Our press-loading cells need a cantilever linear axis: an arm that carries a tool into the press and draws right out before it closes.
Customers mount it on their own frames, lying or upright, and fit their own motor.

1. Volume: 400 a year.
2. Stroke: 860 mm. Feed force: 1,200 N.
3. Lying, it moves a 20 kg tool at 4 m/s and 25 m/s². Upright, it lifts 60 kg at 5 m/s².
4. Lying at full reach with 20 kg at the tool face, the arm's end sags no more than 1 mm, its own weight included.
5. Mass without motor: 26 kg at most, of which no more than 16 kg moves.
6. Overall size without motor: 1,450 x 210 x 130 mm at most.
7. Drive: a servo gearbox with brake, giving up to 33 N·m and 1,700 rpm. It has an 80 mm spigot, 3 mm high, a 22 mm expanding hub and four M8 screws, 38 mm either side of the shaft, in rows 32 mm toward the arm and 26.5 mm away from it.
8. Machine frame: twelve M6 screws in two rows 80 mm apart, at 40, 80 and 120 mm either side of the middle. 9 mm centring sleeves sit at the outer four.
9. Tools, at either end of the arm: five M6 with 9 mm sleeves in a cross of 20 mm pitch, and four M8 on a 65 mm square. The square's centre lies 12.5 mm above the cross's and 2.5 mm to its side.
10. Customers fasten the flags for their limit switches to the arm with size 8 slot nuts.
11. Indoors, 10 to 50 °C, IP20. Scale and dust from the press must stay off the guide.
12. The guide can be greased without taking anything apart.
13. Works cost: EUR 1,500 or less, with all tooling written off over the first year's units.

**Design reasoning**

**What the brief loads**

1. **Feed.** Lying, 20 kg of tool and about 14 kg of arm at 25 m/s² need 34 × 25 = 850 N. Upright, (60 + 13.8) × (9.81 + 5) = 1,093 N. The 1,200 N rating covers both and sizes the drive.

2. **Reach.** The tool face stands up to 1,070 mm from the slide's middle. With 20 kg there, the moment on the guide is 196 N × 1.07 m + 135 N × 0.43 m = 268 N·m.

**An arm that leaves the press, and a motor that stays behind**

3. **The arm travels through a fixed slide.** A fixed beam with a running carriage would stay in the press. A motor on the arm would use more than the 2 kg left under the 16 kg limit. So slide and drive head bolt to the frame, and only the boom moves. No motor cable flexes.

4. **Toothed belt.** A screw would need 4 m/s ÷ 28.3 rev/s = 141 mm of lead, far beyond a ball screw. A 20 x 20 mm steel rack along the boom weighs 0.02 × 0.02 × 1.24 × 7,850 = 3.9 kg and breaks the moving limit. The belt weighs about 0.2 kg.

5. **32 teeth of 5 mm pitch, 160 mm a turn.** The pitch radius is 25.46 mm, so 1,200 N takes 30.6 N·m. With an estimated 2.4 N·m of friction that is 33 N·m, all the gearbox gives. 33 teeth would need 33.9 N·m; 28 teeth would need 1,714 rpm. With 32 the shaft turns at 1,500 rpm.

**Getting the belt out of the boom and back**

6. **Pulley between two smooth rollers.** The belt lies in a recess in the boom's side, turns out round one 80 mm roller, wraps the pulley by 159° (14 teeth) and returns round the other. Its back runs 3 mm inside the boom's side.

7. **Belt and tension.** The belt is 50 mm wide, in one open length of 248 teeth. It is tensioned to about the feed force, so the tight run may see 1,200 + 1,200 = 2,400 N. A standard belt of this width would be overloaded; the high-power grade is expected to bear about 1,400 N of feed. The supplier must confirm this.

8. **Ends.** Nine teeth lie in a toothed plate at each end, and an M10 screw draws it toward the end plate. That pull presses the end plate onto the profile, so its M5 screws don't carry it. About 6 mm of take-up remains at the front and 7 mm at the rear.

9. **Shaft and rollers.** Teeth and journals are one stainless piece. The groove roots, 45.5 mm across, lie just outside the 45 mm journals, so flanges and bearings slide on from either end. The upper 6009 bearing locates the shaft; the lower one floats. A rubber plug closes the shaft's 22 mm bore from below; a blade under its rim lifts it out. Each roller sees up to 2 × 2,400 × sin 39.8° = 3.1 kN, shared by two 6204 bearings on a fixed 20 mm axle.

**One rail in a stiff boom**

10. **Guide.** One size 25 rail runs in two ball blocks 190 mm apart. The front block sees 268 ÷ 0.19 + 331 ÷ 2 = 1.6 kN, light against a dynamic rating of over 25 kN. A second rail adds 4 kg and breaks the moving limit.

11. **Boom.** It is a 90 x 94 mm extrusion in 6063-T6, with rail channel, belt recess, two size 8 slots and screw ports all in the section. With an estimated second moment of 2.05 million mm⁴, 20 kg bends it by 196 × 975² × 1,165 ÷ (3 × 70,000 × 2.05 million) = 0.50 mm. Its own weight adds about 0.1 mm.

12. **Length.** 860 stroke + 360 slide + 16 caps + 4 buffers + 40 end plates = 1,280 mm.

**Keeping scale off a rail that must pass the slide**

13. **Cover strip.** A 63 x 0.2 mm stainless strip closes the channel, held down by magnetic strips. Bellows would use up stroke when folded. In the slide, the strip rises 12 mm over the block screws in arcs of 78 mm radius. The bending stress is 190,000 × 0.2 ÷ (2 × 78) = 244 MPa, which spring-hard 301 takes elastically. It reverses at every pass, so the strip's fatigue strength must be checked against it. Acetal ramps lift it and moulded deflectors lay it down.

14. **Grease and air.** Two nipples on the slide's side feed the blocks through drilled ways and O-rings. Two plugged M5 ports can take sealing air.

**Shapes that 400 a year can pay for**

15. **Slide and arched head plate in one piece.** It is 27.5 mm high and milled from 30 mm 6061-T6 plate. A casting would need a tool written off over 400 units, and its working faces would still be machined. Machine and motor faces lie in one plane.

16. **Tooling only where it saves cutting.** That means the dies for boom and panel, and one small mould for the deflector.

17. **Dowels without reaming at assembly.** Each pair is pressed into one piece. In the other, one pin enters a hole and the other a slot pointing at it, so pieces interchange.

**Making**

- Boom: extruded, sawn; rail seat and ends milled in one set-up; anodised.
- Slide, housing, bearing plate, end plates, caps, belt clamps, toothed plates: milled 6061-T6, anodised.
- Pulley shaft: turned, grooves form milled, journals ground.
- Rollers, axles, flanges, sleeve, spacers, washers: turned.
- Belt cover and strip: laser cut. Panel: extruded ABS. Deflectors: moulded PA6. Ramps: milled acetal.
- Bought: rail and blocks as one preloaded set, belt, bearings, circlip, magnetic strips, nipples, O-rings, shaft plug, screws, dowels.

**Assembly and service**

1. Screw the rail against its shoulder, plug its holes, glue in the magnetic strips, run on the blocks and lay in the toothed plates.
2. With the housing upside down, fit the upper bearing, circlip, shaft and rollers. Lay the belt round them, then add the lower flange, lower bearing and washers. Close with bearing plate, shaft plug and belt cover.
3. Bring the head to the boom, lay the O-rings on the blocks, lower the slide and screw it to head and blocks.
4. Clamp the belt ends, fit the end plates and tension the belt.
5. Thread the strip; fit panel, deflectors and caps; clamp the strip's ends.
6. Grease, and run the whole stroke.

A new belt is fed through the hatch under the belt cover, without stripping the head.

**Check against the brief**

- Volume: the processes suit 400 a year; met.
- Stroke: 860 mm between buffers; met, with no overtravel beyond it. Switch margins come out of the stroke. The buyer must say whether 860 mm has to lie between the switches; if so, the boom grows.
- Feed force: the torque suffices if friction stays at 2.4 N·m; belt rating to be confirmed, friction to be tested. More friction would call for fewer teeth and thinner journals.
- Lying and upright moves: 850 N and 1,093 N against 1,200 N; force not shown until belt rating and friction are, speed (1,500 of 1,700 rpm) to be tested.
- Sag: about 0.6 of the 1 mm from the boom; the give of blocks and slide is to be tested.
- Mass: 23.1 of 26 kg in all, about 13.8 of 16 kg moving; met.
- Size: 1,280 x 189.5 x 118 mm against 1,450 x 210 x 130 mm; met.
- Gearbox, frame, tool and switch interfaces: 80 mm recess 5 mm deep, 22 mm bore, size 8 slots, screws and sleeves placed as in the brief; met.
- IP20: the gap beside the belt is 11 mm against the 12.5 mm probe. The shaft's 22 mm bore would let the probe in from below; a plug with a 22.4 mm stem fills it, and its 28 mm rim covers the edge. To be tested.
- Temperature: fits and panel play allow for 50 °C; to be tested. The boom outgrows its steel rail and the belt's glass cords; the bow, which counts toward sag, and the belt tension must be worked out at 10 and 50 °C.
- Dust: the strip covers the guide outside the slide, but a 1 mm gap remains along each side under the slide, wide enough for dust; not met as drawn. Sealing air can help and must be connected at the press; the flow it takes is to be tested. If the buyer has no air there, the gaps need seals. The belt's recess stays open.
- Greasing from outside: met. The port's place, 33.2 mm from the block's middle, must be checked on the bought block before slides are drilled.
- Cost: not costed; parts, labour and tooling must be summed against EUR 1,500 before release. Plate instead of castings, one rail and few tools serve it.

Open weak spots: the rubber buffers are for setting up at a creep only, so overrun needs the customer's switches, brake or shock absorber, which the buyer has yet to confirm. The belt back-drives, so upright use relies on the motor's brake.

Not accepted: nothing catches the arm if the belt breaks. For upright use the mounting instructions must therefore require a fence that keeps people out from under the arm, and a locking bolt on the customer's frame that bears at least the loaded arm's (60 + 13.8) × 9.81 = 724 N before anyone steps in. The arm has no seat for that bolt in the model yet.

design.py (build123d, millimetres) builds the pieces and their assembly, and ends with product, the parts list, where each made piece names the folder of its shop programs. Its other words: bodies: what moves as one, the first standing still; joins: how the copies of a body hold; joints: a tree, each at 0 in the pose drawn; flexible: thin and springy; stops: copies that meet at the end of a range; couples: gears, screws, belts and cables; order: each copy with the way it comes from, and how far; show: about six seconds of the product at work; stands: false if it is held, hung or bolted down; mounted: what a wall, door or bench holds; bends: pressed aside as the other moves; carries: the load of its use; yearly: how many are made in a year; spec: the ratings, loads, sizes and flows of such a product; tools: tool points with their payload. Part 1 of 2:

FILE: design.py
"""Cantilever axis, size 90, with toothed belt and ball guide.

The slide and its drive head are bolted to the machine; the boom travels through them.
X runs along the boom, Y toward the head, Z up from the boom's underside. The drive shaft stands at x = 0.
"""

import math

from build123d import *


# ---------------------------------------------------------------- standard parts
PITCH = {3: 0.5, 4: 0.7, 5: 0.8, 6: 1.0, 8: 1.25, 10: 1.5}
TAP_DRILL = {3: 2.5, 4: 3.3, 5: 4.2, 6: 5.0, 8: 6.8, 10: 8.5}
CLEAR = {3: 3.4, 4: 4.5, 5: 5.5, 6: 6.6, 10: 11.0}
HEAD_D = {3: 5.5, 4: 8.96, 5: 8.5, 6: 10.0, 10: 16.0}  # ISO 4762; M4 is countersunk, ISO 10642
KEY = {3: 2.5, 4: 2.5, 5: 4.0, 6: 5.0, 10: 8.0}
COUNTERBORE = {3: (6.5, 3.5), 5: (9.5, 5.5), 6: (11.0, 6.5), 10: (17.0, 10.5)}  # diameter, depth
SINK_D = 9.0  # countersink for ISO 10642 M4
SLEEVE_SEAT = (9.0, 2.1)  # 9 H7, for centring sleeve ZBH-9
DOWEL_D, DOWEL_L, LONG_DOWEL_L = 5.0, 16.0, 24.0
DOWEL_SEAT, DOWEL_DEPTH = 4.98, 10.0  # 5 P7, where a dowel is pressed in
DOWEL_SLOT = (7.0, 5.03)  # of each pair one dowel slips into a 5 H7 hole, the other into a slot, 5 E8 wide, that points at it
LEAD_IN, EDGE = 0.5, 0.3

# ---------------------------------------------------------------- boom profile
BOOM_W, BOOM_H, PROFILE_L, BOOM_R = 90.0, 94.0, 1240.0, 2.0
BOOM_X = 223.0
SIDE = BOOM_W / 2
SLOT_Z = (24.5, 64.5)
SLOT_W, SLOT_LIP, SLOT_ROOM, SLOT_DEPTH = 8.0, 4.5, 20.0, 12.3  # size 8 T-slot, with room for a roll-in slot nut to turn
SLOT_BEVEL = 3.5
CHANNEL_W, CHANNEL_Z = 54.0, 61.0  # guide channel
RECESS_W, RECESS_Y = 72.0, 30.5  # belt recess
KEYWAY_W, KEYWAY_Y = 16.0, 28.0  # leads the toothed plates
WALL, FLOOR, CHAMBER_R = 3.5, 4.0, 1.5
WEB_W, WEB_Z = 14.0, 44.0  # tapped web under the rail
PORTS = [(21.5, 55.5), (25.0, 18.5), (-37.5, 87.5), (-37.5, 6.5)]  # y, z of the end plate's M5 screws
PORT_OPENS = (270, 180, 270, 0)  # the way each screw port is slit
PORT_BOSS, PORT_SLIT, PORT_THREAD = 11.0, 2.2, 18.0
BOOM_DOWELS, DOWEL_PORT = [(38.0, 5.5), (38.0, 88.5)], 4.0
DOWEL_DRILL = (4.8, 12.0)  # opens each port for the reamer
MAGNET_W, MAGNET_H, MAGNET_Y, MAGNET_PLAY = 3.0, 2.0, 29.9, 0.2

# ---------------------------------------------------------------- ball guide, size 25
RAIL_W, RAIL_H, RAIL_L, RAIL_Z = 23.0, 22.0, 1236.0, 57.0
RAIL_PITCH, RAIL_SCREWS, RAIL_SINK, RAIL_HOLE = 60.0, 21, 9.0, 7.0
RAIL_PLUG_H, RAIL_PLUG_GRIP, RAIL_CHAMFER = 2.5, 0.1, 1.0
SEAT_PLAY = 0.1  # rail and blocks are pushed against their datum shoulders, on the head's side; the play lies on the other
RAIL_SEAT = (-RAIL_W / 2 - SEAT_PLAY, RAIL_W / 2)
RAIL_FLANK = [(11.5, 0), (11.5, 7.5), (9, 10), (9, 13), (11.5, 15.5), (11.5, 19.5), (9, 22)]
RAIL_X = [RAIL_PITCH * (k - (RAIL_SCREWS - 1) / 2) for k in range(RAIL_SCREWS)]
BLOCK_W, BLOCK_H, BLOCK_STEEL, BLOCK_CLEAR = 48.0, 36.0, 58.0, 5.5
BLOCK_HOLES, BLOCK_THREAD, BLOCK_X, BLOCK_PLAY = 35.0, 9.0, 95.0, 0.05
END_CAP_T, END_CAP_THREAD, END_CAP_SCREWS = 11.0, 7.0, [(-18.0, 17.0), (18.0, 17.0)]
END_CAP_DROP = 0.2  # its top lies so far under the steel's
END_CAP_PLAY = 0.4  # it guides nothing, and only its seal's lip wipes the rail
BLOCK_PORT, RING_SEAT, PORT_D, PORT_Z = 33.2, (6.0, 1.0), 1.5, 30.0  # the HGL25CA's top grease port in its end cap, from the block's middle
RING_BORE, RING_CORD = 2.5, 1.5
BLOCK_SEAT = (-BLOCK_W / 2 - SEAT_PLAY, BLOCK_W / 2)
BLOCK_GRID = [(a * BLOCK_HOLES / 2, b * BLOCK_HOLES / 2) for a in (-1, 1) for b in (-1, 1)]
BLOCK_TOP = RAIL_Z + BLOCK_H

# ---------------------------------------------------------------- end plates
PLATE_T, PLATE_H = 20.0, 108.0
BELT_Z = BOOM_H / 2
TENSION_Y = 35.5
TOOL_Z, TOOL_PITCH = 35.0, 20.0
TOOL_HOLES = [(0, TOOL_Z)] + [(TOOL_PITCH * a, TOOL_Z + TOOL_PITCH * b) for a, b in ((0, 1), (1, 0), (0, -1), (-1, 0))]
SQUARE_HOLES = [(y, z) for y in (35.0, -30.0) for z in (15.0, 80.0)]
PLATE_DOWEL_DEPTH = 8.0
BUFFER_D, BUFFER_BORE, BUFFER_PROUD, BUFFER_Y, BUFFER_Z = 7.0, 3.0, 2.0, 28.0, 103.0
BUFFER_L, BUFFER_GRIP = 8.0, 0.6
POCKET_W, POCKET_H, POCKET_R = 68.0, 4.5, 2.1  # takes the strip's end and its clamp bar
POCKET_DEPTH = 10.0
SET_X, SET_Y, SET_L = 5.0, 20.0, 8.0
BAR_L, BAR_W, BAR_T = 60.0, 10.0, 4.0
PLATE_X = (BOOM_X - PROFILE_L / 2, BOOM_X + PROFILE_L / 2)  # inner faces

# ---------------------------------------------------------------- slide, with the arched plate of the head
SLIDE_L, SLIDE_W, SLIDE_X, SLIDE_Z, TOP = 360.0, 93.0, 5.0, 95.0, 118.0
SLIDE_R = 1.5
HEAD_L, HEAD_T, HEAD_CORNER, HEAD_CROWN = 306.0, 17.0, 111.0, 143.0
HEAD_Z = TOP - HEAD_T
ARCH_R = ((HEAD_L / 2) ** 2 + (HEAD_CROWN - HEAD_CORNER) ** 2) / (2 * (HEAD_CROWN - HEAD_CORNER))
ROOT_R = 4.5  # between plate and slide
ROW_Y, ROW_PITCH, ROW_THREAD = 40.0, 40.0, 14.0
ROW_HOLES = [(SLIDE_X + k * ROW_PITCH, s * ROW_Y) for s in (-1, 1) for k in (-3, -2, -1, 1, 2, 3)]
SLEEVE_HOLES = [(SLIDE_X + k * ROW_PITCH, s * ROW_Y) for s in (-1, 1) for k in (-3, 3)]
EAR_HOLES = [(s * 140.0, y) for s in (-1, 1) for y in (73.0, 93.0)]
MOTOR_HOLES = [(s * 38.0, y) for s in (-1, 1) for y in (58.0, 116.5)]
HEAD_SCREWS = [(s * x, y) for s in (-1, 1) for x, y in ((113.0, 60.0), (51.0, 128.0))]
HEAD_DOWELS = [(s * 100.0, 63.0) for s in (-1, 1)]
SHAFT_Y, MOTOR_RECESS, RECESS_DEPTH = 90.0, 80.0, 5.0  # 80 H7 centres the motor's flange
ROLLER_X, ROLLER_Y = 69.0, 82.0
ROLLERS = [(-ROLLER_X, ROLLER_Y), (ROLLER_X, ROLLER_Y)]
GREASE_X, GREASE_Z, GREASE_SEAT = 100.0, 101.5, (9.0, 3.5)
GREASE_PORTS = [SLIDE_X - GREASE_X, SLIDE_X + GREASE_X]
NIPPLE_HOLE, GREASE_WAY, GREASE_DROP = (6.0, 10.0), 4.0, 2.5
NIPPLE_GRIP = 0.03  # in 6 H7
GREASE_REACH = SLIDE_W / 2
DROP_X = BLOCK_X - BLOCK_PORT  # over the port of each block's inner end cap
GREASE_DROPS = [(SLIDE_X - DROP_X, 0), (SLIDE_X + DROP_X, 0)]
AIR_THREAD, PLUG_L = 8.0, 6.0  # two plugged M5 ports for sealing air, level with the shaft
AIR_WAY, AIR_Y, AIR_Z, AIR_SLANT, AIR_REACH = 3.0, -22.0, 111.0, 20.0, 9.0  # they open into the channel and the strip's passage
PASSAGE_W = 64.0  # the strip's way through the slide, under the panel
PASSAGE_Z = 105.0
LEDGE_X, LEDGE_Z, WINDOW_X, WINDOW_R = 120.0, 98.5, 140.0, 4.5  # from the slide's middle
GREASE_RUN, DROP_DEPTH = 58.0, 10.0  # the run is drilled from the ledge into the drop, and plugged
NOTCH_W = 24.0  # through each ledge, for the holders of the run's drill and tap
KEEL_W, SHOULDER_L, SHOULDER_Z = 52.0, 56.0, 90.5  # the keel reaches into the channel; shoulders locate each block
BLOCK_SCREW_Z = 98.5
BLOCK_SCREWS = [(SLIDE_X + s * BLOCK_X + x, y) for s in (-1, 1) for x, y in BLOCK_GRID]
GROOVE_W, GROOVE_H, GROOVE_Z = 67.0, 2.0, 114.0  # for the panel's tongues
PANEL_T, PANEL_PLAY, PANEL_END = 3.0, 0.3, 0.7  # at its ends it has room to grow at 60 C
CAP_T, CAP_W, CAP_Z, CAP_TOP, CAP_R, CAP_END_R = 8.0, 90.0, 97.0, 117.5, 5.0, 2.0
CAP_SCREW_Y, CAP_SCREW_Z, CAP_THREAD = 39.5, 107.0, 10.0
CAP_BOSS, CAP_BOSS_PLAY = 6.5, 0.2  # two bosses carry the deflector and bear on the slide, so that no screw clamps plastic
WIPER_T, WIPER_W, WIPER_TOP = 3.0, 89.0, 115.0

# ---------------------------------------------------------------- cover strip
STRIP_W = 63.0
STRIP_T, STRIP_TAIL = 0.2, 9.0
STRIP_RUN, STRIP_RISE = SLIDE_L / 2 - LEDGE_X, 12.0  # two arcs lift it over the block screws
STRIP_R = (STRIP_RUN**2 + STRIP_RISE**2) / (4 * STRIP_RISE)
STRIP_ANGLE = math.degrees(math.asin(STRIP_RUN / 2 / STRIP_R))
STRIP_PLAY = 0.05  # at the ramps and the deflectors' noses, against which the strip springs
RAMP_L, RAMP_W, RAMP_SCREW_X, RAMP_SCREW_Y, RAMP_SEAT = 19.0, 54.0, 8.0, 18.0, 3.0
RAMP_SCREWS = [(SLIDE_X + s * (LEDGE_X + RAMP_SCREW_X), b * RAMP_SCREW_Y) for s in (-1, 1) for b in (-1, 1)]
SHOE_L, SHOE_W, SHOE_TOP, SHOE_WALL, SHOE_CELLS, DRAFT = 22.0, 63.0, 113.5, 2.4, 3, 1.0
SHOE_ROOT_R, SHOE_CELL_R, SHOE_NOSE_R = 0.6, 1.2, 1.0
SHOE_PLAY = 0.6  # over the strip where it lies on the profile: room for the extrusion's tolerance, heat and damp
SHOE_Z = BOOM_H + STRIP_T + SHOE_PLAY

# ---------------------------------------------------------------- belt drive
BELT_PITCH, TEETH = 5.0, 32  # HTD 5M, 160 mm a turn
BELT_W, BELT_T, TOOTH_H, TOOTH_R, CORD_DEPTH = 50.0, 3.6, 2.1, 1.49, 0.57  # HTD 5M in the high-power grade CXP; a standard belt must not stand in for it
PITCH_R = BELT_PITCH * TEETH / (2 * math.pi)
BELT_BACK = BELT_T - TOOTH_H - CORD_DEPTH  # from the cords to the back
ROLLER_D, DRUM_W = 80.0, 52.0
DRUM_Z = BELT_Z - DRUM_W / 2
BELT_Y = ROLLER_Y - ROLLER_D / 2  # the back of the straight runs
BEND_R = ROLLER_D / 2 + BELT_BACK
SPAN = math.hypot(ROLLER_X, ROLLER_Y - SHAFT_Y)
LEAVE = math.atan2(ROLLER_Y - SHAFT_Y, ROLLER_X) + math.acos((BEND_R + PITCH_R) / SPAN)  # where the belt leaves the pulley
WRAP = math.pi / 2 - LEAVE  # half its wrap on the pulley, and its wrap on a roller
FREE_RUN = math.sqrt(SPAN**2 - (BEND_R + PITCH_R) ** 2)
LOOP_L = WRAP * (PITCH_R + BEND_R) + FREE_RUN  # from the pulley's crown to the foot of a roller
CLAMP_W, CLAMP_BLOCK, CLAMP_R, CLAMP_THREAD, CLAMP_PLAY = 71.0, 34.0, 3.0, 26.0, 0.5  # the toothed plate's block takes the tension screw
GRIP_TEETH, GRIP_GROOVE, GRIP_DEPTH = 9, 3.0, 2.2
GRIP_L = GRIP_TEETH * BELT_PITCH
CLAMP_L = CLAMP_BLOCK + CLAMP_R + GRIP_L
GRIP_X = CLAMP_L - GRIP_L / 2  # the middle tooth, from the toothed plate's outer end
GRIP_Y = BELT_Y - BELT_T + TOOTH_H  # its face
GRIP_T = GRIP_Y - RECESS_Y
BED_Y = BELT_Y - 0.1  # the clamp keeps the belt in the teeth with a light squeeze
GRIP_SCREWS = [(a * 14.0, b * 30.0) for a in (-1, 0, 1) for b in (-1, 1)]
BELT_ENDS = (79, 168)  # teeth from the pulley's crown to the front and the rear end; they leave about 6 mm of take-up at the front end plate and 7 mm at the rear one
BELT_TEETH = sum(BELT_ENDS) + 1
BELT_X = [s * ((count + 0.5) * BELT_PITCH - LOOP_L + ROLLER_X) for s, count in zip((-1, 1), BELT_ENDS)]  # the belt's cut ends
CLAMP_X = (BELT_X[0] - CLAMP_BLOCK - CLAMP_R, BELT_X[1] + CLAMP_BLOCK + CLAMP_R)  # the toothed plates' outer ends, with the belt tensioned to the feed force

# ---------------------------------------------------------------- drive head
HOUSING_L, HOUSING_Y, HOUSING_Z, HOUSING_R, CEILING = 240.0, 47.0, 20.0, 4.0, 76.0
ROLLER_ROOM, PULLEY_ROOM, ROOM_Y = 90.0, 78.0, 112.0
HATCH_W, HATCH_Y = 50.0, 137.5  # opening over the pulley's crown, through which a new belt is fed down past the rollers
COVER_W, COVER_H, COVER_T, COVER_R, COVER_Z, COVER_THREAD = 76.0, 62.0, 2.0, 3.0, 51.5, 8.0
COVER_HOLES = [(a * 32.0, b * 23.0) for a in (-1, 1) for b in (-1, 1)]
COVER_SCREWS = [(x, COVER_Z + z) for x, z in COVER_HOLES]
COLLAR_D, LIP_D = MOTOR_RECESS - 0.1, 70.0
HEAD_THREAD = 17.0
BASE_SCREWS = [(s * x, y) for s in (-1, 1) for x, y in ((112.0, 54.0), (110.0, 115.0), (44.0, 129.0))]
BASE_DOWELS = [(s * 35.0, 121.0) for s in (-1, 1)]
BASE_THREAD, BASE_DOWEL_DEPTH = 14.0, 8.0
MAIN_BEARING = (45.0, 75.0, 16.0, 54.5)  # 6009-2RS: bore, outside, width, inner ring
SEAL_D, SEAL_T = 68.0, 1.5
MAIN_Z = (3.0, 93.0)  # undersides of the shaft's bearings
SHAFT_Z, PRESS = 2.0, 0.01
MAIN_FLOAT = 0.4  # the upper one locates the shaft, in 75 J7 between the lip and a circlip; the lower one floats in 75 H7
CLIP_T, CLIP_GROOVE_D, CLIP_GROOVE_W, CLIP_BORE = 2.5, 78.0, 2.65, 68.0  # DIN 472 75 x 2.5
CLIP_Z = MAIN_Z[1] - CLIP_T  # the groove's loaded flank
SHAFT_BORE, SHAFT_TOP, SHAFT_CHAMFER = 22.0, 113.5, 1.0  # 22 H7 takes the coupling's expanding hub
SHAFT_PLUG_RIM, SHAFT_PLUG_L, SHAFT_PLUG_GRIP = (28.0, 1.5), 8.0, 0.4  # keeps the IP20 probe out of the bore; the rim stays inside the head's underside
GAP_R, GAP_DEPTH, GAP_FLANK, GAP_TIP_R = 1.56, 2.16, 7.0, 0.48  # HTD 5M groove: round root, flanks in degrees, rounded tips
FLANGE_D, FLANGE_T, HUB_D, HUB_T, SLIP = 57.0, 1.5, 53.0, 0.5, 0.1
FLARE_D, FLARE_ANGLE, FLANGE_GRIP = 52.0, 15.0, 0.04  # the flanges open toward their rims, and are shrunk on
FLARE = (FLANGE_D - FLARE_D) / 2 * math.tan(math.radians(FLARE_ANGLE))
SLEEVE_L = MAIN_Z[1] - DRUM_Z - DRUM_W - FLANGE_T - HUB_T
ROLLER_BEARING = (20.0, 47.0, 14.0, 28.6)  # 6204-2RS
ROLLER_SEAT = ROLLER_BEARING[1] - 0.028  # 47 P6 and retaining compound: the outer rings turn under the load, and stay fast at 60 C; C4 clearance allows for it
ROLLER_INSET, ROLLER_BORE = 1.0, 41.0  # both outer rings stop on a shoulder as long as the spacer
ROLLER_Z = (DRUM_Z + ROLLER_INSET, DRUM_Z + DRUM_W - ROLLER_INSET - ROLLER_BEARING[2])
AXLE_D = 20.0
AXLE_Z, AXLE_TOP, AXLE_SEAT_Z, AXLE_PLAY, AXLE_THREAD = 12.5, 90.0, 12.0, 0.02, 16.0
SPACER_D, AXLE_COLLAR_T = 26.0, 3.5
AXLE_COLLAR_Z = ROLLER_Z[1] + ROLLER_BEARING[2]
SPACER_L = ROLLER_Z[1] - ROLLER_Z[0] - ROLLER_BEARING[2]
WASHER_T = ROLLER_Z[0] - HOUSING_Z

REACH = SLIDE_L / 2 + CAP_T + BUFFER_PROUD
STROKE = (SLIDE_X + REACH - PLATE_X[1], SLIDE_X - REACH - PLATE_X[0])

LOW = (Align.CENTER, Align.CENTER, Align.MIN)
HANGING = (Align.CENTER, Align.CENTER, Align.MAX)


# ---------------------------------------------------------------- features that many pieces share
def on(axis, at, points):
    """Places on the face that looks along axis ("+Z", "-X", ...). Points are x, y on a Z face; y, z on an X face; x, z on a Y face."""
    k = "XYZ".index(axis[1])
    normal = tuple(float(axis[0] + "1") * (i == k) for i in range(3))
    return [Plane(origin=(*p[:k], at, *p[k:]), z_dir=normal).location for p in points]


def holes(places, *steps):
    """Stepped holes: each step is a diameter and its depth."""
    with Locations(*places):
        for d, depth in steps:
            Cylinder(d / 2, depth, align=HANGING, mode=Mode.SUBTRACT)


def drill_depth(size, thread):
    return thread + 3 * PITCH[size]


def tapped(places, size, thread):
    holes(places, (size, thread), (TAP_DRILL[size], drill_depth(size, thread)))


def sunk(places, d, depth=LEAD_IN):
    """A 90 degree countersink or lead-in that ends at diameter d."""
    with Locations(*places):
        Cone(d / 2, d / 2 + depth, depth, align=HANGING, mode=Mode.SUBTRACT)


def dowel_pair(axis, at, points, depth):
    """Takes the two dowels of the mating piece: a slot for the first, which only clocks it, and a hole for the second."""
    slot, hole = on(axis, at, points)
    with BuildSketch(Plane(origin=slot.position, x_dir=hole.position - slot.position, z_dir=Plane(slot).z_dir), mode=Mode.PRIVATE) as mouth:
        SlotOverall(*DOWEL_SLOT)
    extrude(mouth.sketch, amount=-depth, mode=Mode.SUBTRACT)
    holes([hole], (DOWEL_D, depth))


def slab(x, y, z, mode=Mode.ADD):
    """A block between two values of each coordinate."""
    with Locations((sum(x) / 2, sum(y) / 2, sum(z) / 2)):
        Box(abs(x[1] - x[0]), abs(y[1] - y[0]), abs(z[1] - z[0]), mode=mode)


def both(size):
    return (-size / 2, size / 2)


def turned(outline):
    """A round piece from its half section, as radius and height."""
    with BuildPart() as piece:
        with BuildSketch(Plane.XZ):
            Polygon(*outline, align=None)
        revolve(axis=Axis.Z)
    return piece.part


def ring_outline(bore, outside, length, edge):
    a, b = bore / 2, outside / 2
    return [(a + edge, 0), (b - edge, 0), (b, edge), (b, length - edge), (b - edge, length), (a + edge, length), (a, length - edge), (a, edge)]


def arch_y(x):
    return HEAD_CROWN - ARCH_R + math.sqrt(ARCH_R**2 - x**2)


def arched(length, foot):
    """The head in plan: a rectangle that ends in the arch."""
    x = length / 2
    with BuildSketch(mode=Mode.PRIVATE) as plan:
        with BuildLine():
            Polyline((-x, arch_y(x)), (-x, foot), (x, foot), (x, arch_y(x)))
            ThreePointArc((x, arch_y(x)), (0, HEAD_CROWN), (-x, arch_y(x)))
        make_face()
    return plan.sketch


# ---------------------------------------------------------------- boom
def profile_section():
    """The extruded section, with Y across and Z up."""
    skin, back = -SIDE + WALL, -SIDE + SLOT_DEPTH
    with BuildSketch(mode=Mode.PRIVATE) as chambers:
        with BuildLine():
            Polyline((skin, FLOOR), (RECESS_Y - WALL, FLOOR), (RECESS_Y - WALL, BELT_Z - KEYWAY_W / 2 - WALL), (KEYWAY_Y - WALL, BELT_Z - KEYWAY_W / 2 - WALL / 2),
                     (KEYWAY_Y - WALL, RAIL_Z - WALL), (RAIL_W / 2 + WALL, RAIL_Z - WALL), (WEB_W / 2, WEB_Z), (-WEB_W / 2, WEB_Z), (-RAIL_W / 2 - WALL, RAIL_Z - WALL),
                     (-RAIL_W / 2 - WALL, CHANNEL_Z - WALL), (-CHANNEL_W / 2 - WALL, CHANNEL_Z - WALL), (-CHANNEL_W / 2 - WALL, BOOM_H), (skin, BOOM_H), close=True)
        make_face()
        for z in SLOT_Z:
            half = SLOT_ROOM / 2 + WALL
            Polygon((-SIDE, z - half), (back - SLOT_BEVEL / 2, z - half), (back + WALL, z - half + WALL + SLOT_BEVEL / 2), (back + WALL, z + half - WALL - SLOT_BEVEL / 2), (back - SLOT_BEVEL / 2, z + half), (-SIDE, z + half), align=None, mode=Mode.SUBTRACT)
        with Locations(PORTS[1]):
            RectangleRounded(PORT_BOSS, PORT_BOSS, WALL, mode=Mode.SUBTRACT)
        with Locations((-SIDE, 0)):
            Rectangle(PORTS[3][0] + PORT_BOSS / 2 + SIDE, SLOT_Z[0], align=Align.MIN, mode=Mode.SUBTRACT)
        with Locations((0, PORTS[0][1])):
            Rectangle(RECESS_Y, PORT_BOSS, align=(Align.MIN, Align.CENTER), mode=Mode.SUBTRACT)
        with Locations((-SIDE, PORTS[2][1] - PORT_BOSS / 2)):
            Rectangle(SIDE, SIDE, align=Align.MIN, mode=Mode.SUBTRACT)
        for amount in (-CHAMBER_R, CHAMBER_R):
            offset(amount=amount)
    with BuildSketch(mode=Mode.PRIVATE) as section:
        RectangleRounded(BOOM_W, BOOM_H, BOOM_R, align=(Align.CENTER, Align.MIN))
        with Locations((0, BOOM_H)):
            RectangleRounded(CHANNEL_W, 2 * (BOOM_H - CHANNEL_Z), BOOM_R, mode=Mode.SUBTRACT)
        with Locations((-MAGNET_Y, BOOM_H), (MAGNET_Y, BOOM_H)):
            Rectangle(MAGNET_W + MAGNET_PLAY, 2 * (MAGNET_H + MAGNET_PLAY), mode=Mode.SUBTRACT)
        with Locations((SIDE, BELT_Z)):
            RectangleRounded(2 * (SIDE - RECESS_Y), RECESS_W, 0.5, mode=Mode.SUBTRACT)
            RectangleRounded(2 * (SIDE - KEYWAY_Y), KEYWAY_W, 0.5, mode=Mode.SUBTRACT)
        for z in SLOT_Z:
            half = [(-SIDE, SLOT_W / 2 + 0.5), (-SIDE + 0.5, SLOT_W / 2), (-SIDE + SLOT_LIP, SLOT_W / 2), (-SIDE + SLOT_LIP, SLOT_ROOM / 2), (back - SLOT_BEVEL, SLOT_ROOM / 2), (back, SLOT_ROOM / 2 - SLOT_BEVEL)]
            Polygon(*[(y, z - w) for y, w in half], *[(y, z + w) for y, w in half[::-1]], align=None, mode=Mode.SUBTRACT)
        add(chambers.sketch, mode=Mode.SUBTRACT)
        with Locations(*BOOM_DOWELS):
            Circle(DOWEL_PORT / 2, mode=Mode.SUBTRACT)
        for port, way in zip(PORTS, PORT_OPENS):
            with Locations(Location(port, way)):
                Circle(TAP_DRILL[5] / 2, mode=Mode.SUBTRACT)
                Rectangle(PORT_BOSS / 2 + 1, PORT_SLIT, align=(Align.MIN, Align.CENTER), mode=Mode.SUBTRACT)
    return section.sketch


def make_profile():
    with BuildPart() as piece:
        with BuildSketch(Plane.YZ):
            add(profile_section())
        extrude(amount=PROFILE_L / 2, both=True)
        slab(both(PROFILE_L), RAIL_SEAT, (RAIL_Z, CHANNEL_Z), Mode.SUBTRACT)
        holes(on("+Z", RAIL_Z, [(x, 0) for x in RAIL_X]), (6, RAIL_Z - WEB_Z))
        for axis, x in zip(("-X", "+X"), both(PROFILE_L)):
            holes(on(axis, x, PORTS), (5, PORT_THREAD))
            holes(on(axis, x, BOOM_DOWELS), (DOWEL_SEAT, DOWEL_DEPTH), DOWEL_DRILL)
    return piece.part


def make_end_plate(rear=False):
    """The inner face lies at x = 0."""
    with BuildPart() as piece:
        with BuildSketch(Plane.YZ):
            RectangleRounded(BOOM_W, PLATE_H, BOOM_R, align=(Align.CENTER, Align.MIN))
        extrude(amount=-PLATE_T)
        holes(on("-X", -PLATE_T, PORTS), COUNTERBORE[5], (CLEAR[5], PLATE_T))
        holes(on("-X", -PLATE_T, [(TENSION_Y, BELT_Z)]), COUNTERBORE[10], (CLEAR[10], PLATE_T))
        holes(on("-X", -PLATE_T, TOOL_HOLES), SLEEVE_SEAT, (6, PLATE_T))
        holes(on("-X", -PLATE_T, SQUARE_HOLES), (8, PLATE_T))
        dowel_pair("+X", 0, BOOM_DOWELS, PLATE_DOWEL_DEPTH)
        holes(on("+X", 0, [(-BUFFER_Y, BUFFER_Z), (BUFFER_Y, BUFFER_Z)]), (BUFFER_D, BUFFER_L - BUFFER_PROUD))
        with BuildSketch(Plane.YZ):
            with Locations((0, BOOM_H + POCKET_H / 2)):
                RectangleRounded(POCKET_W, POCKET_H, POCKET_R)
        extrude(amount=-POCKET_DEPTH, mode=Mode.SUBTRACT)
        holes(on("+Z", PLATE_H, [(-SET_X, -SET_Y), (-SET_X, SET_Y)]), (4, PLATE_H - BOOM_H - POCKET_H))
        if rear:
            mirror(about=Plane.YZ, mode=Mode.REPLACE)
    return piece.part


def make_front_plate():
    return make_end_plate()


def make_rear_plate():
    return make_end_plate(rear=True)


def make_buffer():
    with BuildPart() as piece:
        Cylinder((BUFFER_D + BUFFER_GRIP) / 2, BUFFER_L, align=LOW)
        Hole(BUFFER_BORE / 2)
    return piece.part


def make_strip_clamp():
    with BuildPart() as piece:
        Box(BAR_W, BAR_L, BAR_T, align=LOW)
    return piece.part


def make_cover_strip():
    """The origin lies on the profile's top, under the middle of the slide."""
    foot, crest, z = SLIDE_L / 2, SLIDE_L / 2 - STRIP_RUN, STRIP_T / 2
    with BuildPart() as piece:
        with BuildSketch(Plane.XZ):
            with BuildLine():
                ends = (PLATE_X[0] - STRIP_TAIL - SLIDE_X, PLATE_X[1] + STRIP_TAIL - SLIDE_X)
                for s, end in zip((-1, 1), ends):
                    Line((end, 0), (end, STRIP_T))
                    for face in (-z, z):
                        turn = (s * (foot - (STRIP_R - face) * math.sin(math.radians(STRIP_ANGLE))), z + STRIP_R - (STRIP_R - face) * math.cos(math.radians(STRIP_ANGLE)))
                        Line((end, z + face), (s * foot, z + face))
                        TangentArc((s * foot, z + face), turn, tangent=(-s, 0))
                        TangentArc((s * crest, z + STRIP_RISE + face), turn, tangent=(s, 0))
                for face in (-z, z):
                    Line((-crest, z + STRIP_RISE + face), (crest, z + STRIP_RISE + face))
            make_face()
        extrude(amount=STRIP_W / 2, both=True)
    return piece.part


def belt_point(s, out):
    """The point s along the cords from the pulley's crown, and out from them toward the belt's back."""
    way, s = math.copysign(1, s), abs(s)
    if s <= WRAP * PITCH_R:
        a = math.pi / 2 - s / PITCH_R
        return way * (PITCH_R + out) * math.cos(a), SHAFT_Y + (PITCH_R + out) * math.sin(a)
    if (run := s - WRAP * PITCH_R) <= FREE_RUN:
        return way * ((PITCH_R + out) * math.cos(LEAVE) + run * math.sin(LEAVE)), SHAFT_Y + (PITCH_R + out) * math.sin(LEAVE) - run * math.cos(LEAVE)
    a = (LOOP_L - s) / BEND_R
    return way * (ROLLER_X - (BEND_R - out) * math.sin(a)), ROLLER_Y - (BEND_R - out) * math.cos(a)


def belt_outline(point, teeth, back):
    """A length of belt in plan. point(s, out) lays it on its path, teeth are their places along it, back the runs of its back from end to start."""
    root, tip = -CORD_DEPTH, -CORD_DEPTH - TOOTH_H
    runs = [[(back[-1][-1], root)]]  # each run is a line to one point, or an arc through two
    for s in teeth:
        runs += [[(s - TOOTH_R, root)], [(s - TOOTH_R, tip + TOOTH_R)], [(s, tip), (s + TOOTH_R, tip + TOOTH_R)], [(s + TOOTH_R, root)]]
    runs += [[(back[0][0], root)]] + [[(s, BELT_BACK) for s in run] for run in back]
    spans = [[point(*p) for p in (before[-1], *run)] for before, run in zip(runs[-1:] + runs, runs)]
    return Face(Wire([Edge.make_line(*span) if len(span) == 2 else Edge.make_three_point_arc(*span) for span in spans]))


# The belt is one open length of BELT_TEETH teeth. Its run travels with the boom while its loop stays in the head, so it is drawn as these two parts,
# and the run goes on straight between the rollers
def make_belt_run():
    first, last = BELT_X
    teeth = sorted(end - math.copysign(k + 0.5, end) * BELT_PITCH for end in BELT_X for k in range(int(abs(end) / BELT_PITCH)))
    with BuildPart() as piece:
        extrude(belt_outline(lambda s, out: (s, BELT_Y - BELT_BACK + out), teeth, [[last], [first]]), amount=BELT_W, dir=(0, 0, 1))
    return piece.part


def make_belt_loop():
    on_pulley, on_roller = WRAP * PITCH_R, WRAP * PITCH_R + FREE_RUN
    count, middle = int((LOOP_L - TOOTH_R) / BELT_PITCH), (LOOP_L + on_roller) / 2
    back = [[LOOP_L], [middle, on_roller], [on_pulley], [0, -on_pulley], [-on_roller], [-middle, -LOOP_L]]
    with BuildPart() as piece:
        extrude(belt_outline(belt_point, [k * BELT_PITCH for k in range(-count, count + 1)], back), amount=BELT_W, dir=(0, 0, 1))
        slab(both(HOUSING_L), (0, BELT_Y + STRIP_PLAY), (0, BELT_W), Mode.SUBTRACT)
    return piece.part


def make_belt_clamp():
    """It keeps the belt in the toothed plate, and carries none of its pull; y = 0 is the outer face."""
    with BuildPart() as piece:
        slab(both(GRIP_L), (GRIP_Y - SIDE, 0), both(CLAMP_W))
        slab(both(GRIP_L), (GRIP_Y - SIDE, BED_Y - SIDE), both(BELT_W + CLAMP_PLAY), Mode.SUBTRACT)
        screws = on("+Y", 0, GRIP_SCREWS)
        holes(screws, (CLEAR[4], SIDE - GRIP_Y))
        sunk(screws, CLEAR[4], (SINK_D - CLEAR[4]) / 2)
    return piece.part


def make_toothed_plate():
    """The belt's pull runs from its teeth straight into the tension screw. X runs inward from the end that the screw enters; the toothed face lies at y = 0."""
    with BuildPart() as piece:
        with BuildSketch() as side:
            Polygon((0, -GRIP_T), (CLAMP_L, -GRIP_T), (CLAMP_L, 0), (CLAMP_BLOCK, 0), (CLAMP_BLOCK, SIDE - GRIP_Y), (0, SIDE - GRIP_Y), align=None)
            fillet(side.vertices().sort_by_distance((CLAMP_BLOCK, 0, 0))[0], CLAMP_R)
        extrude(amount=CLAMP_W / 2, both=True)
        slab((0, CLAMP_L), (KEYWAY_Y + CLAMP_PLAY - GRIP_Y, -GRIP_T), both(KEYWAY_W - 2 * CLAMP_PLAY))
        with BuildPart(mode=Mode.PRIVATE) as groove:
            with BuildSketch(Plane.XZ):
                SlotCenterToCenter(BELT_W, GRIP_GROOVE, rotation=90)
            extrude(amount=GRIP_DEPTH)
            fillet(groove.faces().sort_by(Axis.Y)[0].edges(), GRIP_GROOVE / 2 - 0.01)
        with Locations(*[(GRIP_X + (k - GRIP_TEETH // 2) * BELT_PITCH, 0, 0) for k in range(GRIP_TEETH)]):
            add(groove.part, mode=Mode.SUBTRACT)
        holes(on("+Y", 0, [(GRIP_X + x, z) for x, z in GRIP_SCREWS]), (4, GRIP_T))
        tapped(on("-X", 0, [(TENSION_Y - GRIP_Y, 0)]), 10, CLAMP_THREAD)
    return piece.part


# ---------------------------------------------------------------- slide
def slide_plan():
    with BuildSketch(mode=Mode.PRIVATE) as plan:
        with Locations((SLIDE_X, 0)):
            RectangleRounded(SLIDE_L, SLIDE_W, SLIDE_R)
        add(arched(HEAD_L, 0))
        fillet([v for v in plan.vertices() if abs(v.Y - SLIDE_W / 2) < 0.01 and abs(abs(v.X) - HEAD_L / 2) < 0.01], ROOT_R)
    return plan.sketch


def slide_ends(start, width):
    """Both ends of the strip's passage, from start outward."""
    with BuildSketch(mode=Mode.PRIVATE) as ends:
        with Locations(*[(SLIDE_X + s * (start + SLIDE_L / 4), 0) for s in (-1, 1)]):
            RectangleRounded(SLIDE_L / 2, width, WINDOW_R)
    return ends.sketch


def make_slide():
    length = (SLIDE_X - SLIDE_L / 2, SLIDE_X + SLIDE_L / 2)
    with BuildPart() as piece:
        with BuildSketch(Plane.XY.offset(HEAD_Z)):
            add(slide_plan())
        extrude(amount=HEAD_T)
        with BuildSketch(Plane.XY.offset(SLIDE_Z)):
            with Locations((SLIDE_X, 0)):
                RectangleRounded(SLIDE_L, SLIDE_W, SLIDE_R)
        extrude(amount=HEAD_Z - SLIDE_Z)
        # keel, with the seats of the ball blocks
        slab((SLIDE_X - WINDOW_X, SLIDE_X + WINDOW_X), both(KEEL_W), (BLOCK_TOP, SLIDE_Z))
        for x in (SLIDE_X - BLOCK_X, SLIDE_X + BLOCK_X):
            pad = (x - SHOULDER_L / 2, x + SHOULDER_L / 2)
            slab(pad, both(KEEL_W), (SHOULDER_Z, BLOCK_TOP))
            slab(pad, BLOCK_SEAT, (SHOULDER_Z, BLOCK_TOP), Mode.SUBTRACT)
        # passage of the cover strip, and grooves for the panel
        slab(length, both(PASSAGE_W), (PASSAGE_Z, TOP), Mode.SUBTRACT)
        slab(length, both(GROOVE_W), (GROOVE_Z, GROOVE_Z + GROOVE_H), Mode.SUBTRACT)
        for start, width, z in ((LEDGE_X, PASSAGE_W, LEDGE_Z), (WINDOW_X, PASSAGE_W, SLIDE_Z), (LEDGE_X, NOTCH_W, BLOCK_TOP)):
            with BuildSketch(Plane.XY.offset(z)):
                add(slide_ends(start, width))
            extrude(amount=PASSAGE_Z - z, mode=Mode.SUBTRACT)
        holes(on("+Z", PASSAGE_Z, BLOCK_SCREWS), (COUNTERBORE[6][0], PASSAGE_Z - BLOCK_SCREW_Z), (CLEAR[6], PASSAGE_Z - BLOCK_TOP))
        holes(on("+Z", LEDGE_Z, RAMP_SCREWS), (3, LEDGE_Z - BLOCK_TOP))
        # machine face
        tapped(on("+Z", TOP, ROW_HOLES), 6, ROW_THREAD)
        holes(on("+Z", TOP, SLEEVE_HOLES), SLEEVE_SEAT)
        holes(on("+Z", TOP, EAR_HOLES + MOTOR_HOLES), (8, HEAD_T))
        # drive head
        holes(on("+Z", TOP, [(0, SHAFT_Y)]), (MOTOR_RECESS, HEAD_T))
        sunk(on("+Z", TOP, [(0, SHAFT_Y)]) + on("-Z", HEAD_Z, [(0, SHAFT_Y)]), MOTOR_RECESS)
        holes(on("+Z", TOP, ROLLERS), (AXLE_D, HEAD_T))
        holes(on("+Z", TOP, HEAD_SCREWS), COUNTERBORE[6], (CLEAR[6], HEAD_T))
        holes(on("+Z", TOP, HEAD_DOWELS), (DOWEL_SEAT, HEAD_T))
        # grease ways: across from each nipple, along the middle, and down to the block's port
        holes(on("-Y", -SLIDE_W / 2, [(x, GREASE_Z) for x in GREASE_PORTS]), GREASE_SEAT, NIPPLE_HOLE, (GREASE_WAY, GREASE_REACH))
        for axis, x in zip(("-X", "+X"), both(2 * LEDGE_X)):
            holes(on(axis, SLIDE_X + x, [(0, GREASE_Z)]), (5, AIR_THREAD), (TAP_DRILL[5], GREASE_RUN))
        holes(on("-Z", BLOCK_TOP, GREASE_DROPS), (GREASE_DROP, DROP_DEPTH))
        # sealing air: the side port leads down through the keel, the top port aslant into the passage
        tapped(on("-Y", -SLIDE_W / 2, [(0, GREASE_Z)]) + on("+Z", TOP, [(0, ROW_Y)]), 5, AIR_THREAD)
        holes(on("-Y", -SLIDE_W / 2, [(0, GREASE_Z)]), (AIR_WAY, SLIDE_W / 2 + AIR_Y + AIR_WAY / 2))
        holes(on("-Z", BLOCK_TOP, [(0, AIR_Y)]), (AIR_WAY, GREASE_Z - BLOCK_TOP))
        with Locations(Pos(0, PASSAGE_W / 2, AIR_Z) * Rot(90 - AIR_SLANT, 0, 0)):
            Cylinder(AIR_WAY / 2, 2 * AIR_REACH, mode=Mode.SUBTRACT)
        for axis, x in zip(("-X", "+X"), length):
            tapped(on(axis, x, [(-CAP_SCREW_Y, CAP_SCREW_Z), (CAP_SCREW_Y, CAP_SCREW_Z)]), 4, CAP_THREAD)
    return piece.part


def panel_section():
    """Y across, Z up from the slide's top."""
    side, tongue, foot = PASSAGE_W / 2 - PANEL_PLAY, GROOVE_W / 2 - PANEL_PLAY, GROOVE_Z - TOP
    half = [(side, 0), (side, foot + GROOVE_H - PANEL_PLAY), (tongue, foot + GROOVE_H - PANEL_PLAY), (tongue, foot), (side - PANEL_T, foot), (side - PANEL_T, -PANEL_T)]
    return half[::-1] + [(-y, z) for y, z in half]


def make_panel():
    with BuildPart() as piece:
        with BuildSketch(Plane.YZ):
            Polygon(*panel_section(), align=None)
        extrude(amount=SLIDE_L / 2 - PANEL_END, both=True)
    return piece.part


def make_slide_cap():
    """X runs outward from the slide's end; z = 0 is level with the screws."""
    screws = [(-CAP_SCREW_Y, 0), (CAP_SCREW_Y, 0)]
    with BuildPart() as piece:
        slab((0, CAP_T), both(CAP_W), (CAP_Z - CAP_SCREW_Z, CAP_TOP - CAP_SCREW_Z))
        fillet(piece.edges().filter_by(Axis.Y).group_by(Axis.Z)[-1].sort_by(Axis.X)[-1], CAP_R)
        with BuildSketch():
            RectangleRounded(2 * CAP_T, CAP_W, CAP_END_R)
        extrude(amount=CAP_TOP - CAP_Z, both=True, mode=Mode.INTERSECT)
        slab((0, WIPER_T), both(CAP_W), (CAP_Z - CAP_SCREW_Z, WIPER_TOP - CAP_SCREW_Z), Mode.SUBTRACT)
        with Locations(*on("+X", 0, screws)):
            Cylinder(CAP_BOSS / 2, WIPER_T, align=LOW)
        holes(on("+X", CAP_T, screws), (CLEAR[4], CAP_T))
        sunk(on("+X", CAP_T, screws), CLEAR[4], (SINK_D - CLEAR[4]) / 2)
    return piece.part


def shoe_body(inset, start):
    """The deflector's shoe, or with an inset the room in it. Its sole is flatter than the strip's first arc: only the nose bears, where the strip is free to yield."""
    slope, strip = math.tan(math.radians(DRAFT)), STRIP_R - STRIP_T / 2
    rise = strip - math.sqrt(strip**2 - SHOE_L**2) + STRIP_PLAY - SHOE_PLAY - slope * SHOE_L
    radius = (SHOE_L**2 + rise**2) / (2 * rise)
    sole, top, tip = SHOE_Z - CAP_SCREW_Z, SHOE_TOP - CAP_SCREW_Z - inset, -SHOE_L + inset
    height = lambda x: sole + radius - math.sqrt((radius - inset) ** 2 - x**2) - slope * x
    with BuildPart(mode=Mode.PRIVATE) as shoe:
        with BuildSketch(Plane.XZ) as side:
            with BuildLine():
                ThreePointArc(*[(x, height(x)) for x in (0, tip / 2, tip)])
                Polyline((tip, height(tip)), (tip, top + slope * tip), (start, top + slope * start), *([(start, height(0) - slope * start)] if start else []), (0, height(0)))
            make_face()
            if not inset:
                fillet(side.vertices().group_by(Axis.X)[0].sort_by(Axis.Y)[0], SHOE_NOSE_R)
        extrude(amount=SHOE_W / 2, both=True)
    return shoe.part


def make_deflector():
    """X runs outward from the slide's end; z = 0 is level with the screws. Its flange hangs on the cap's bosses and shuts the strip's passage."""
    slope = math.tan(math.radians(DRAFT))
    cell, sole = (SHOE_W - SHOE_WALL) / SHOE_CELLS, SHOE_Z - CAP_SCREW_Z

    def tapered(y, width, start):
        with BuildPart(mode=Mode.PRIVATE) as wedge:
            with BuildSketch():
                Polygon(*[(x, y + s * (width / 2 + slope * x)) for x, s in ((start, -1), (start, 1), (-SHOE_L, 1), (-SHOE_L, -1))], align=None)
            extrude(amount=SHOE_W / 2, both=True)
        return wedge.part

    with BuildPart() as piece:
        add(shoe_body(0, 0))
        add(tapered(0, SHOE_W, 0), mode=Mode.INTERSECT)
        slab((0, WIPER_T), both(WIPER_W), (sole - WIPER_T, WIPER_TOP - PANEL_PLAY - CAP_SCREW_Z))
        fillet(piece.faces().filter_by(Plane.YZ).sort_by(Axis.X)[1].inner_wires()[0].edges(), SHOE_ROOT_R)
        split(bisect_by=Plane.XY.offset(sole))
        for k in range(SHOE_CELLS):
            room = (shoe_body(SHOE_WALL, WIPER_T) & tapered((k - (SHOE_CELLS - 1) / 2) * cell, cell - SHOE_WALL, WIPER_T)).solid()
            add(room.fillet(SHOE_CELL_R, room.edges() - room.faces().sort_by(Axis.X)[-1].edges()), mode=Mode.SUBTRACT)
        holes(on("+X", WIPER_T, [(-CAP_SCREW_Y, 0), (CAP_SCREW_Y, 0)]), (CAP_BOSS + CAP_BOSS_PLAY, WIPER_T))
    return piece.part


RAMP_R = STRIP_R - STRIP_T / 2 - STRIP_PLAY
RAMP_H = BOOM_H + STRIP_RISE - STRIP_PLAY - LEDGE_Z


def ramp_height(x):
    return RAMP_H - RAMP_R + math.sqrt(RAMP_R**2 - x**2)


def make_strip_ramp():
    """X runs outward from the crest; it stands on z = 0."""
    with BuildPart() as piece:
        with BuildSketch(Plane.XZ):
            with BuildLine():
                ThreePointArc(*[(x, ramp_height(x)) for x in (0, RAMP_L / 2, RAMP_L)])
                Polyline((RAMP_L, ramp_height(RAMP_L)), (RAMP_L, 0), (0, 0), (0, RAMP_H))
            make_face()
        extrude(amount=RAMP_W / 2, both=True)
        holes(on("+Z", RAMP_H, [(RAMP_SCREW_X, -RAMP_SCREW_Y), (RAMP_SCREW_X, RAMP_SCREW_Y)]), (COUNTERBORE[3][0], RAMP_H - RAMP_SEAT), (CLEAR[3], RAMP_H))
    return piece.part


# ---------------------------------------------------------------- drive head
def housing_plan():
    with BuildSketch(mode=Mode.PRIVATE) as plan:
        add(arched(HOUSING_L, HOUSING_Y))
        fillet(plan.vertices(), HOUSING_R)
    return plan.sketch


def belt_room():
    """The pocket for rollers, pulley and belt, which opens toward the boom and at the hatch."""
    with BuildSketch(mode=Mode.PRIVATE) as room:
        with Locations(*ROLLERS):
            Circle(ROLLER_ROOM / 2)
        with Locations((0, SHAFT_Y)):
            Circle(PULLEY_ROOM / 2)
        Rectangle(2 * ROLLER_X + ROLLER_ROOM * 0.7, ROOM_Y, align=(Align.CENTER, Align.MIN))
        Rectangle(HATCH_W, HATCH_Y + HATCH_W, align=(Align.CENTER, Align.MIN))
    return room.sketch

def make_drive_housing():
    bore, outside, width, _ = MAIN_BEARING
    shaft, collar_top = [(0, SHAFT_Y)], TOP - RECESS_DEPTH
    with BuildPart() as piece:
        with BuildSketch(Plane.XY.offset(HOUSING_Z)):
            add(housing_plan())
        extrude(amount=HEAD_Z - HOUSING_Z)
        slab(both(HOUSING_L), (HATCH_Y, HEAD_CROWN), (HOUSING_Z, HEAD_Z), Mode.SUBTRACT)
        with Locations((0, SHAFT_Y, HEAD_Z)):
            Cylinder(COLLAR_D / 2, collar_top - HEAD_Z, align=LOW)
        chamfer(piece.edges().group_by(Axis.Z)[-1], LEAD_IN)
        with BuildSketch(Plane.XY.offset(HOUSING_Z)):
            add(belt_room())
        extrude(amount=CEILING - HOUSING_Z, mode=Mode.SUBTRACT)
        holes(on("-Z", CEILING, shaft), (outside, MAIN_Z[1] + width - CEILING), (LIP_D, collar_top - CEILING))
        holes(on("-Z", CLIP_Z, shaft), (CLIP_GROOVE_D, CLIP_GROOVE_W))
        sunk(on("-Z", CEILING, shaft), outside)
        holes(on("-Z", CEILING, ROLLERS), (AXLE_D, HEAD_Z - CEILING))
        sunk(on("-Z", CEILING, ROLLERS), AXLE_D)
        tapped(on("+Z", HEAD_Z, HEAD_SCREWS), 6, HEAD_THREAD)
        dowel_pair("+Z", HEAD_Z, HEAD_DOWELS, DOWEL_DEPTH)
        tapped(on("-Z", HOUSING_Z, BASE_SCREWS), 6, BASE_THREAD)
        holes(on("-Z", HOUSING_Z, BASE_DOWELS), (DOWEL_SEAT, DOWEL_DEPTH))
        tapped(on("+Y", HATCH_Y, COVER_SCREWS), 4, COVER_THREAD)
    return piece.part


def make_belt_cover():
    with BuildPart() as piece:
        with BuildSketch():
            RectangleRounded(COVER_W, COVER_H, COVER_R)
            with Locations(*COVER_HOLES):
                Circle(CLEAR[4] / 2, mode=Mode.SUBTRACT)
        extrude(amount=COVER_T)
    return piece.part


def make_bearing_plate():
    shaft, seat = [(0, SHAFT_Y)], MAIN_BEARING[1]
    with BuildPart() as piece:
        with BuildSketch():
            add(housing_plan())
        extrude(amount=HOUSING_Z)
        holes(on("+Z", HOUSING_Z, shaft), (seat, HOUSING_Z - MAIN_Z[0] + MAIN_FLOAT), (LIP_D, HOUSING_Z))
        sunk(on("+Z", HOUSING_Z, shaft), seat)
        holes(on("+Z", HOUSING_Z, ROLLERS), (AXLE_D, HOUSING_Z - AXLE_SEAT_Z))
        sunk(on("+Z", HOUSING_Z, ROLLERS), AXLE_D)
        dowel_pair("+Z", HOUSING_Z, BASE_DOWELS, BASE_DOWEL_DEPTH)
        holes(on("-Z", 0, BASE_SCREWS + ROLLERS), COUNTERBORE[6], (CLEAR[6], HOUSING_Z))
    return piece.part


JOURNAL_D = MAIN_BEARING[0] + PRESS  # 45 k5
PULLEY_D = 2 * (PITCH_R - CORD_DEPTH)
FLANGE_BORE = JOURNAL_D - FLANGE_GRIP


def pulley_section():
    """The HTD 5M tooth form; one groove lies on the X axis."""
    flank, centre = math.radians(GAP_FLANK), PULLEY_D / 2 - GAP_DEPTH + GAP_R
    x, y = centre - GAP_R * math.sin(flank), GAP_R * math.cos(flank)
    mouth = (x + GAP_DEPTH * math.cos(flank), y + GAP_DEPTH * math.sin(flank))
    with BuildSketch(mode=Mode.PRIVATE) as gap:
        with BuildLine():
            ThreePointArc((x, y), (centre - GAP_R, 0), (x, -y))
            Polyline((x, -y), (mouth[0], -mouth[1]), mouth, (x, y))
        make_face()
    with BuildSketch(mode=Mode.PRIVATE) as section:
        Circle(PULLEY_D / 2)
        with PolarLocations(0, TEETH):
            add(gap.sketch, mode=Mode.SUBTRACT)
        fillet([v for v in section.vertices() if math.hypot(v.X, v.Y) > PULLEY_D / 2 - 0.01], GAP_TIP_R)
    return section.sketch


def make_pulley_shaft():
    bore, journal, c = SHAFT_BORE / 2, JOURNAL_D / 2, SHAFT_CHAMFER
    with BuildPart() as piece:
        with BuildSketch(Plane.XY.offset(DRUM_Z)):
            add(pulley_section())
            Circle(bore, mode=Mode.SUBTRACT)
        extrude(amount=DRUM_W)
        with BuildSketch(Plane.XZ):
            Polygon((bore + LEAD_IN, SHAFT_Z), (journal - c, SHAFT_Z), (journal, SHAFT_Z + c), (journal, SHAFT_TOP - c), (journal - c, SHAFT_TOP),
                    (bore + LEAD_IN, SHAFT_TOP), (bore, SHAFT_TOP - LEAD_IN), (bore, SHAFT_Z + LEAD_IN), align=None)
        revolve(axis=Axis.Z)
    return piece.part


def make_pulley_flange():
    """The flared side lies on z = 0, against the teeth."""
    bore, rim, hub = FLANGE_BORE / 2, FLANGE_D / 2, HUB_D / 2
    return turned([(bore, LEAD_IN), (bore + LEAD_IN, 0), (FLARE_D / 2, 0), (rim, FLARE), (rim, FLANGE_T), (hub, FLANGE_T), (hub, FLANGE_T + HUB_T), (bore, FLANGE_T + HUB_T)])


def make_shaft_sleeve():
    return turned(ring_outline(MAIN_BEARING[0] + SLIP, HUB_D, SLEEVE_L, LEAD_IN))


SHOULDER = (ROLLER_INSET + ROLLER_BEARING[2], ROLLER_INSET + ROLLER_BEARING[2] + SPACER_L)  # from the roller's face


def make_roller():
    with BuildPart() as piece:
        with BuildSketch(Plane.XZ):
            Polygon(*ring_outline(ROLLER_SEAT, ROLLER_D, DRUM_W, LEAD_IN), align=None)
            with Locations((ROLLER_BORE / 2, SHOULDER[0])):
                Rectangle((ROLLER_SEAT - ROLLER_BORE) / 2, SPACER_L, align=Align.MIN)
        revolve(axis=Axis.Z)
    return piece.part


def make_roller_axle():
    r, collar, c = (AXLE_D - AXLE_PLAY) / 2, SPACER_D / 2, SHAFT_CHAMFER
    with BuildPart() as piece:
        with BuildSketch(Plane.XZ):
            Polygon((0, AXLE_Z), (r - c, AXLE_Z), (r, AXLE_Z + c), (r, AXLE_COLLAR_Z), (collar, AXLE_COLLAR_Z), (collar, AXLE_COLLAR_Z + AXLE_COLLAR_T), (r, AXLE_COLLAR_Z + AXLE_COLLAR_T),
                    (r, AXLE_TOP - c), (r - c, AXLE_TOP), (0, AXLE_TOP), align=None)
        revolve(axis=Axis.Z)
        tapped(on("-Z", AXLE_Z, [(0, 0)]), 6, AXLE_THREAD)
    return piece.part


def make_roller_spacer():
    return turned(ring_outline(AXLE_D + SLIP, SPACER_D, SPACER_L, EDGE))


def make_axle_washer():
    return turned(ring_outline(AXLE_D + SLIP, SPACER_D, WASHER_T, EDGE))


# ---------------------------------------------------------------- bought parts
def socket(top, across, depth):
    with BuildSketch(Plane.XY.offset(top), mode=Mode.PRIVATE) as hexagon:
        RegularPolygon(across / 2, 6, major_radius=False)
    extrude(hexagon.sketch, amount=-depth, mode=Mode.SUBTRACT)


def make_cap_screw(d, length):
    r, head, c = d / 2, HEAD_D[d] / 2, min(0.12 * d, 0.6)
    with BuildPart() as piece:
        add(turned([(0, -length), (r - c, -length), (r, c - length), (r, 0), (head, 0), (head, 0.9 * d), (head - 0.09 * d, d), (0, d)]))
        socket(d, KEY[d], 0.55 * d)
    return piece.part


def make_sunk_screw(d, length):
    r, head, c = d / 2, HEAD_D[d] / 2, 0.1 * d
    with BuildPart() as piece:
        add(turned([(0, -length), (r - c, -length), (r, c - length), (r, r - head), (head, 0), (0, 0)]))
        socket(0, KEY[d], 0.44 * d)
    return piece.part


def make_button_screw(d, length):
    r, head, c = d / 2, 0.95 * d, 0.12 * d
    with BuildPart() as piece:
        with BuildSketch(Plane.XZ):
            with BuildLine():
                Polyline((0.39 * d, 0.55 * d), (0, 0.55 * d), (0, -length), (r - c, -length), (r, c - length), (r, 0), (head, 0), (head, 0.08 * d))
                RadiusArc((0.39 * d, 0.55 * d), (head, 0.08 * d), 1.2 * d)
            make_face()
        revolve(axis=Axis.Z)
        socket(0.55 * d, 2 * d / 3, 0.35 * d)
    return piece.part


def make_set_screw(d, length):
    r, c = d / 2, 0.12 * d
    with BuildPart() as piece:
        add(turned([(0, -length), (r - c, -length), (r, c - length), (r, 0), (0, 0)]))
        socket(0, d / 2, min(0.78 * d, length / 2))
    return piece.part


def make_dowel(length):
    r = DOWEL_D / 2
    return turned([(0, 0), (r - 0.5, 0), (r, 0.5), (r, length - 0.5), (r - 0.5, length), (0, length)])


def make_grease_nipple():
    """Drive-in funnel nipple DIN 3405, with its shoulder on z = 0."""
    r = (NIPPLE_HOLE[0] + NIPPLE_GRIP) / 2
    return turned([(1, -5.5), (r - 0.4, -5.5), (r, -5), (r, 0), (4, 0), (4, 2.5), (3.2, 2.5), (1, 0.8)])


def make_o_ring():
    with BuildPart() as piece:
        Torus((RING_BORE + RING_CORD) / 2, RING_CORD / 2)
    return piece.part


def make_inner_ring(bearing):
    bore, _, width, ring = bearing
    return turned(ring_outline(bore, ring, width, EDGE))


def make_outer_ring(bearing, sealed_to, recess):
    """With the balls' room, which lies back from both faces."""
    _, outside, width, ring = bearing
    a, b, c = ring / 2 + 0.05, sealed_to / 2, outside / 2
    return turned([(a, recess), (b, recess), (b, 0), (c - 0.3, 0), (c, 0.3), (c, width - 0.3), (c - 0.3, width), (b, width), (b, width - recess), (a, width - recess)])


def make_bearing_seal():
    return turned(ring_outline(MAIN_BEARING[3] + 0.1, SEAL_D, SEAL_T - 0.5, 0.2))


def make_circlip():
    with BuildPart() as piece:
        with BuildSketch():
            Circle(CLIP_GROOVE_D / 2)
            Circle(CLIP_BORE / 2, mode=Mode.SUBTRACT)
            with Locations(*[(CLIP_BORE / 2 - 2, y) for y in (-13, 13)]):
                Circle(3.8)
                Circle(1.5, mode=Mode.SUBTRACT)
            Rectangle(CLIP_GROOVE_D, 19, align=(Align.MIN, Align.CENTER), mode=Mode.SUBTRACT)
            Circle(CLIP_GROOVE_D / 2, mode=Mode.INTERSECT)
        extrude(amount=CLIP_T)
    return piece.part


def rail_section(play=0.0):
    with BuildSketch(mode=Mode.PRIVATE) as section:
        Polygon(*RAIL_FLANK, *[(-y, z) for y, z in RAIL_FLANK[::-1]], align=None)
        if play:
            offset(amount=play, kind=Kind.INTERSECTION)
    return section.sketch


def make_rail():
    with BuildPart() as piece:
        with BuildSketch(Plane.YZ):
            add(rail_section())
        extrude(amount=RAIL_L / 2, both=True)
        chamfer([edge for end in piece.faces().filter_by(Plane.YZ) for edge in end.edges()], RAIL_CHAMFER)
        holes(on("+Z", RAIL_H, [(x, 0) for x in RAIL_X]), (COUNTERBORE[6][0], RAIL_SINK), (RAIL_HOLE, RAIL_H))
    return piece.part


def make_rail_plug():
    r = (COUNTERBORE[6][0] + RAIL_PLUG_GRIP) / 2
    return turned([(0, 0), (r - 0.4, 0), (r, 0.4), (r, RAIL_PLUG_H), (0, RAIL_PLUG_H)])


def make_shaft_plug():
    """The rim lies under z = 0, against the shaft's lower end."""
    stem, rim, t = (SHAFT_BORE + SHAFT_PLUG_GRIP) / 2, SHAFT_PLUG_RIM[0] / 2, SHAFT_PLUG_RIM[1]
    return turned([(0, -t), (rim - EDGE, -t), (rim, EDGE - t), (rim, 0), (stem, 0), (stem, SHAFT_PLUG_L - 1), (stem - 1, SHAFT_PLUG_L), (0, SHAFT_PLUG_L)])


def make_ball_block():
    """The steel body, with the sizes and holes of an HGL25CA; z = 0 is the rail's underside."""
    with BuildPart() as piece:
        with BuildSketch(Plane.YZ) as section:
            with Locations((0, BLOCK_CLEAR)):
                Rectangle(BLOCK_W, BLOCK_H - BLOCK_CLEAR, align=(Align.CENTER, Align.MIN))
            chamfer(section.vertices(), LEAD_IN)
            add(rail_section(BLOCK_PLAY), mode=Mode.SUBTRACT)
        extrude(amount=BLOCK_STEEL / 2, both=True)
        holes(on("+Z", BLOCK_H, BLOCK_GRID), (6, BLOCK_THREAD))
        for axis, x in zip(("-X", "+X"), both(BLOCK_STEEL)):
            holes(on(axis, x, END_CAP_SCREWS), (3, END_CAP_THREAD))
    return piece.part
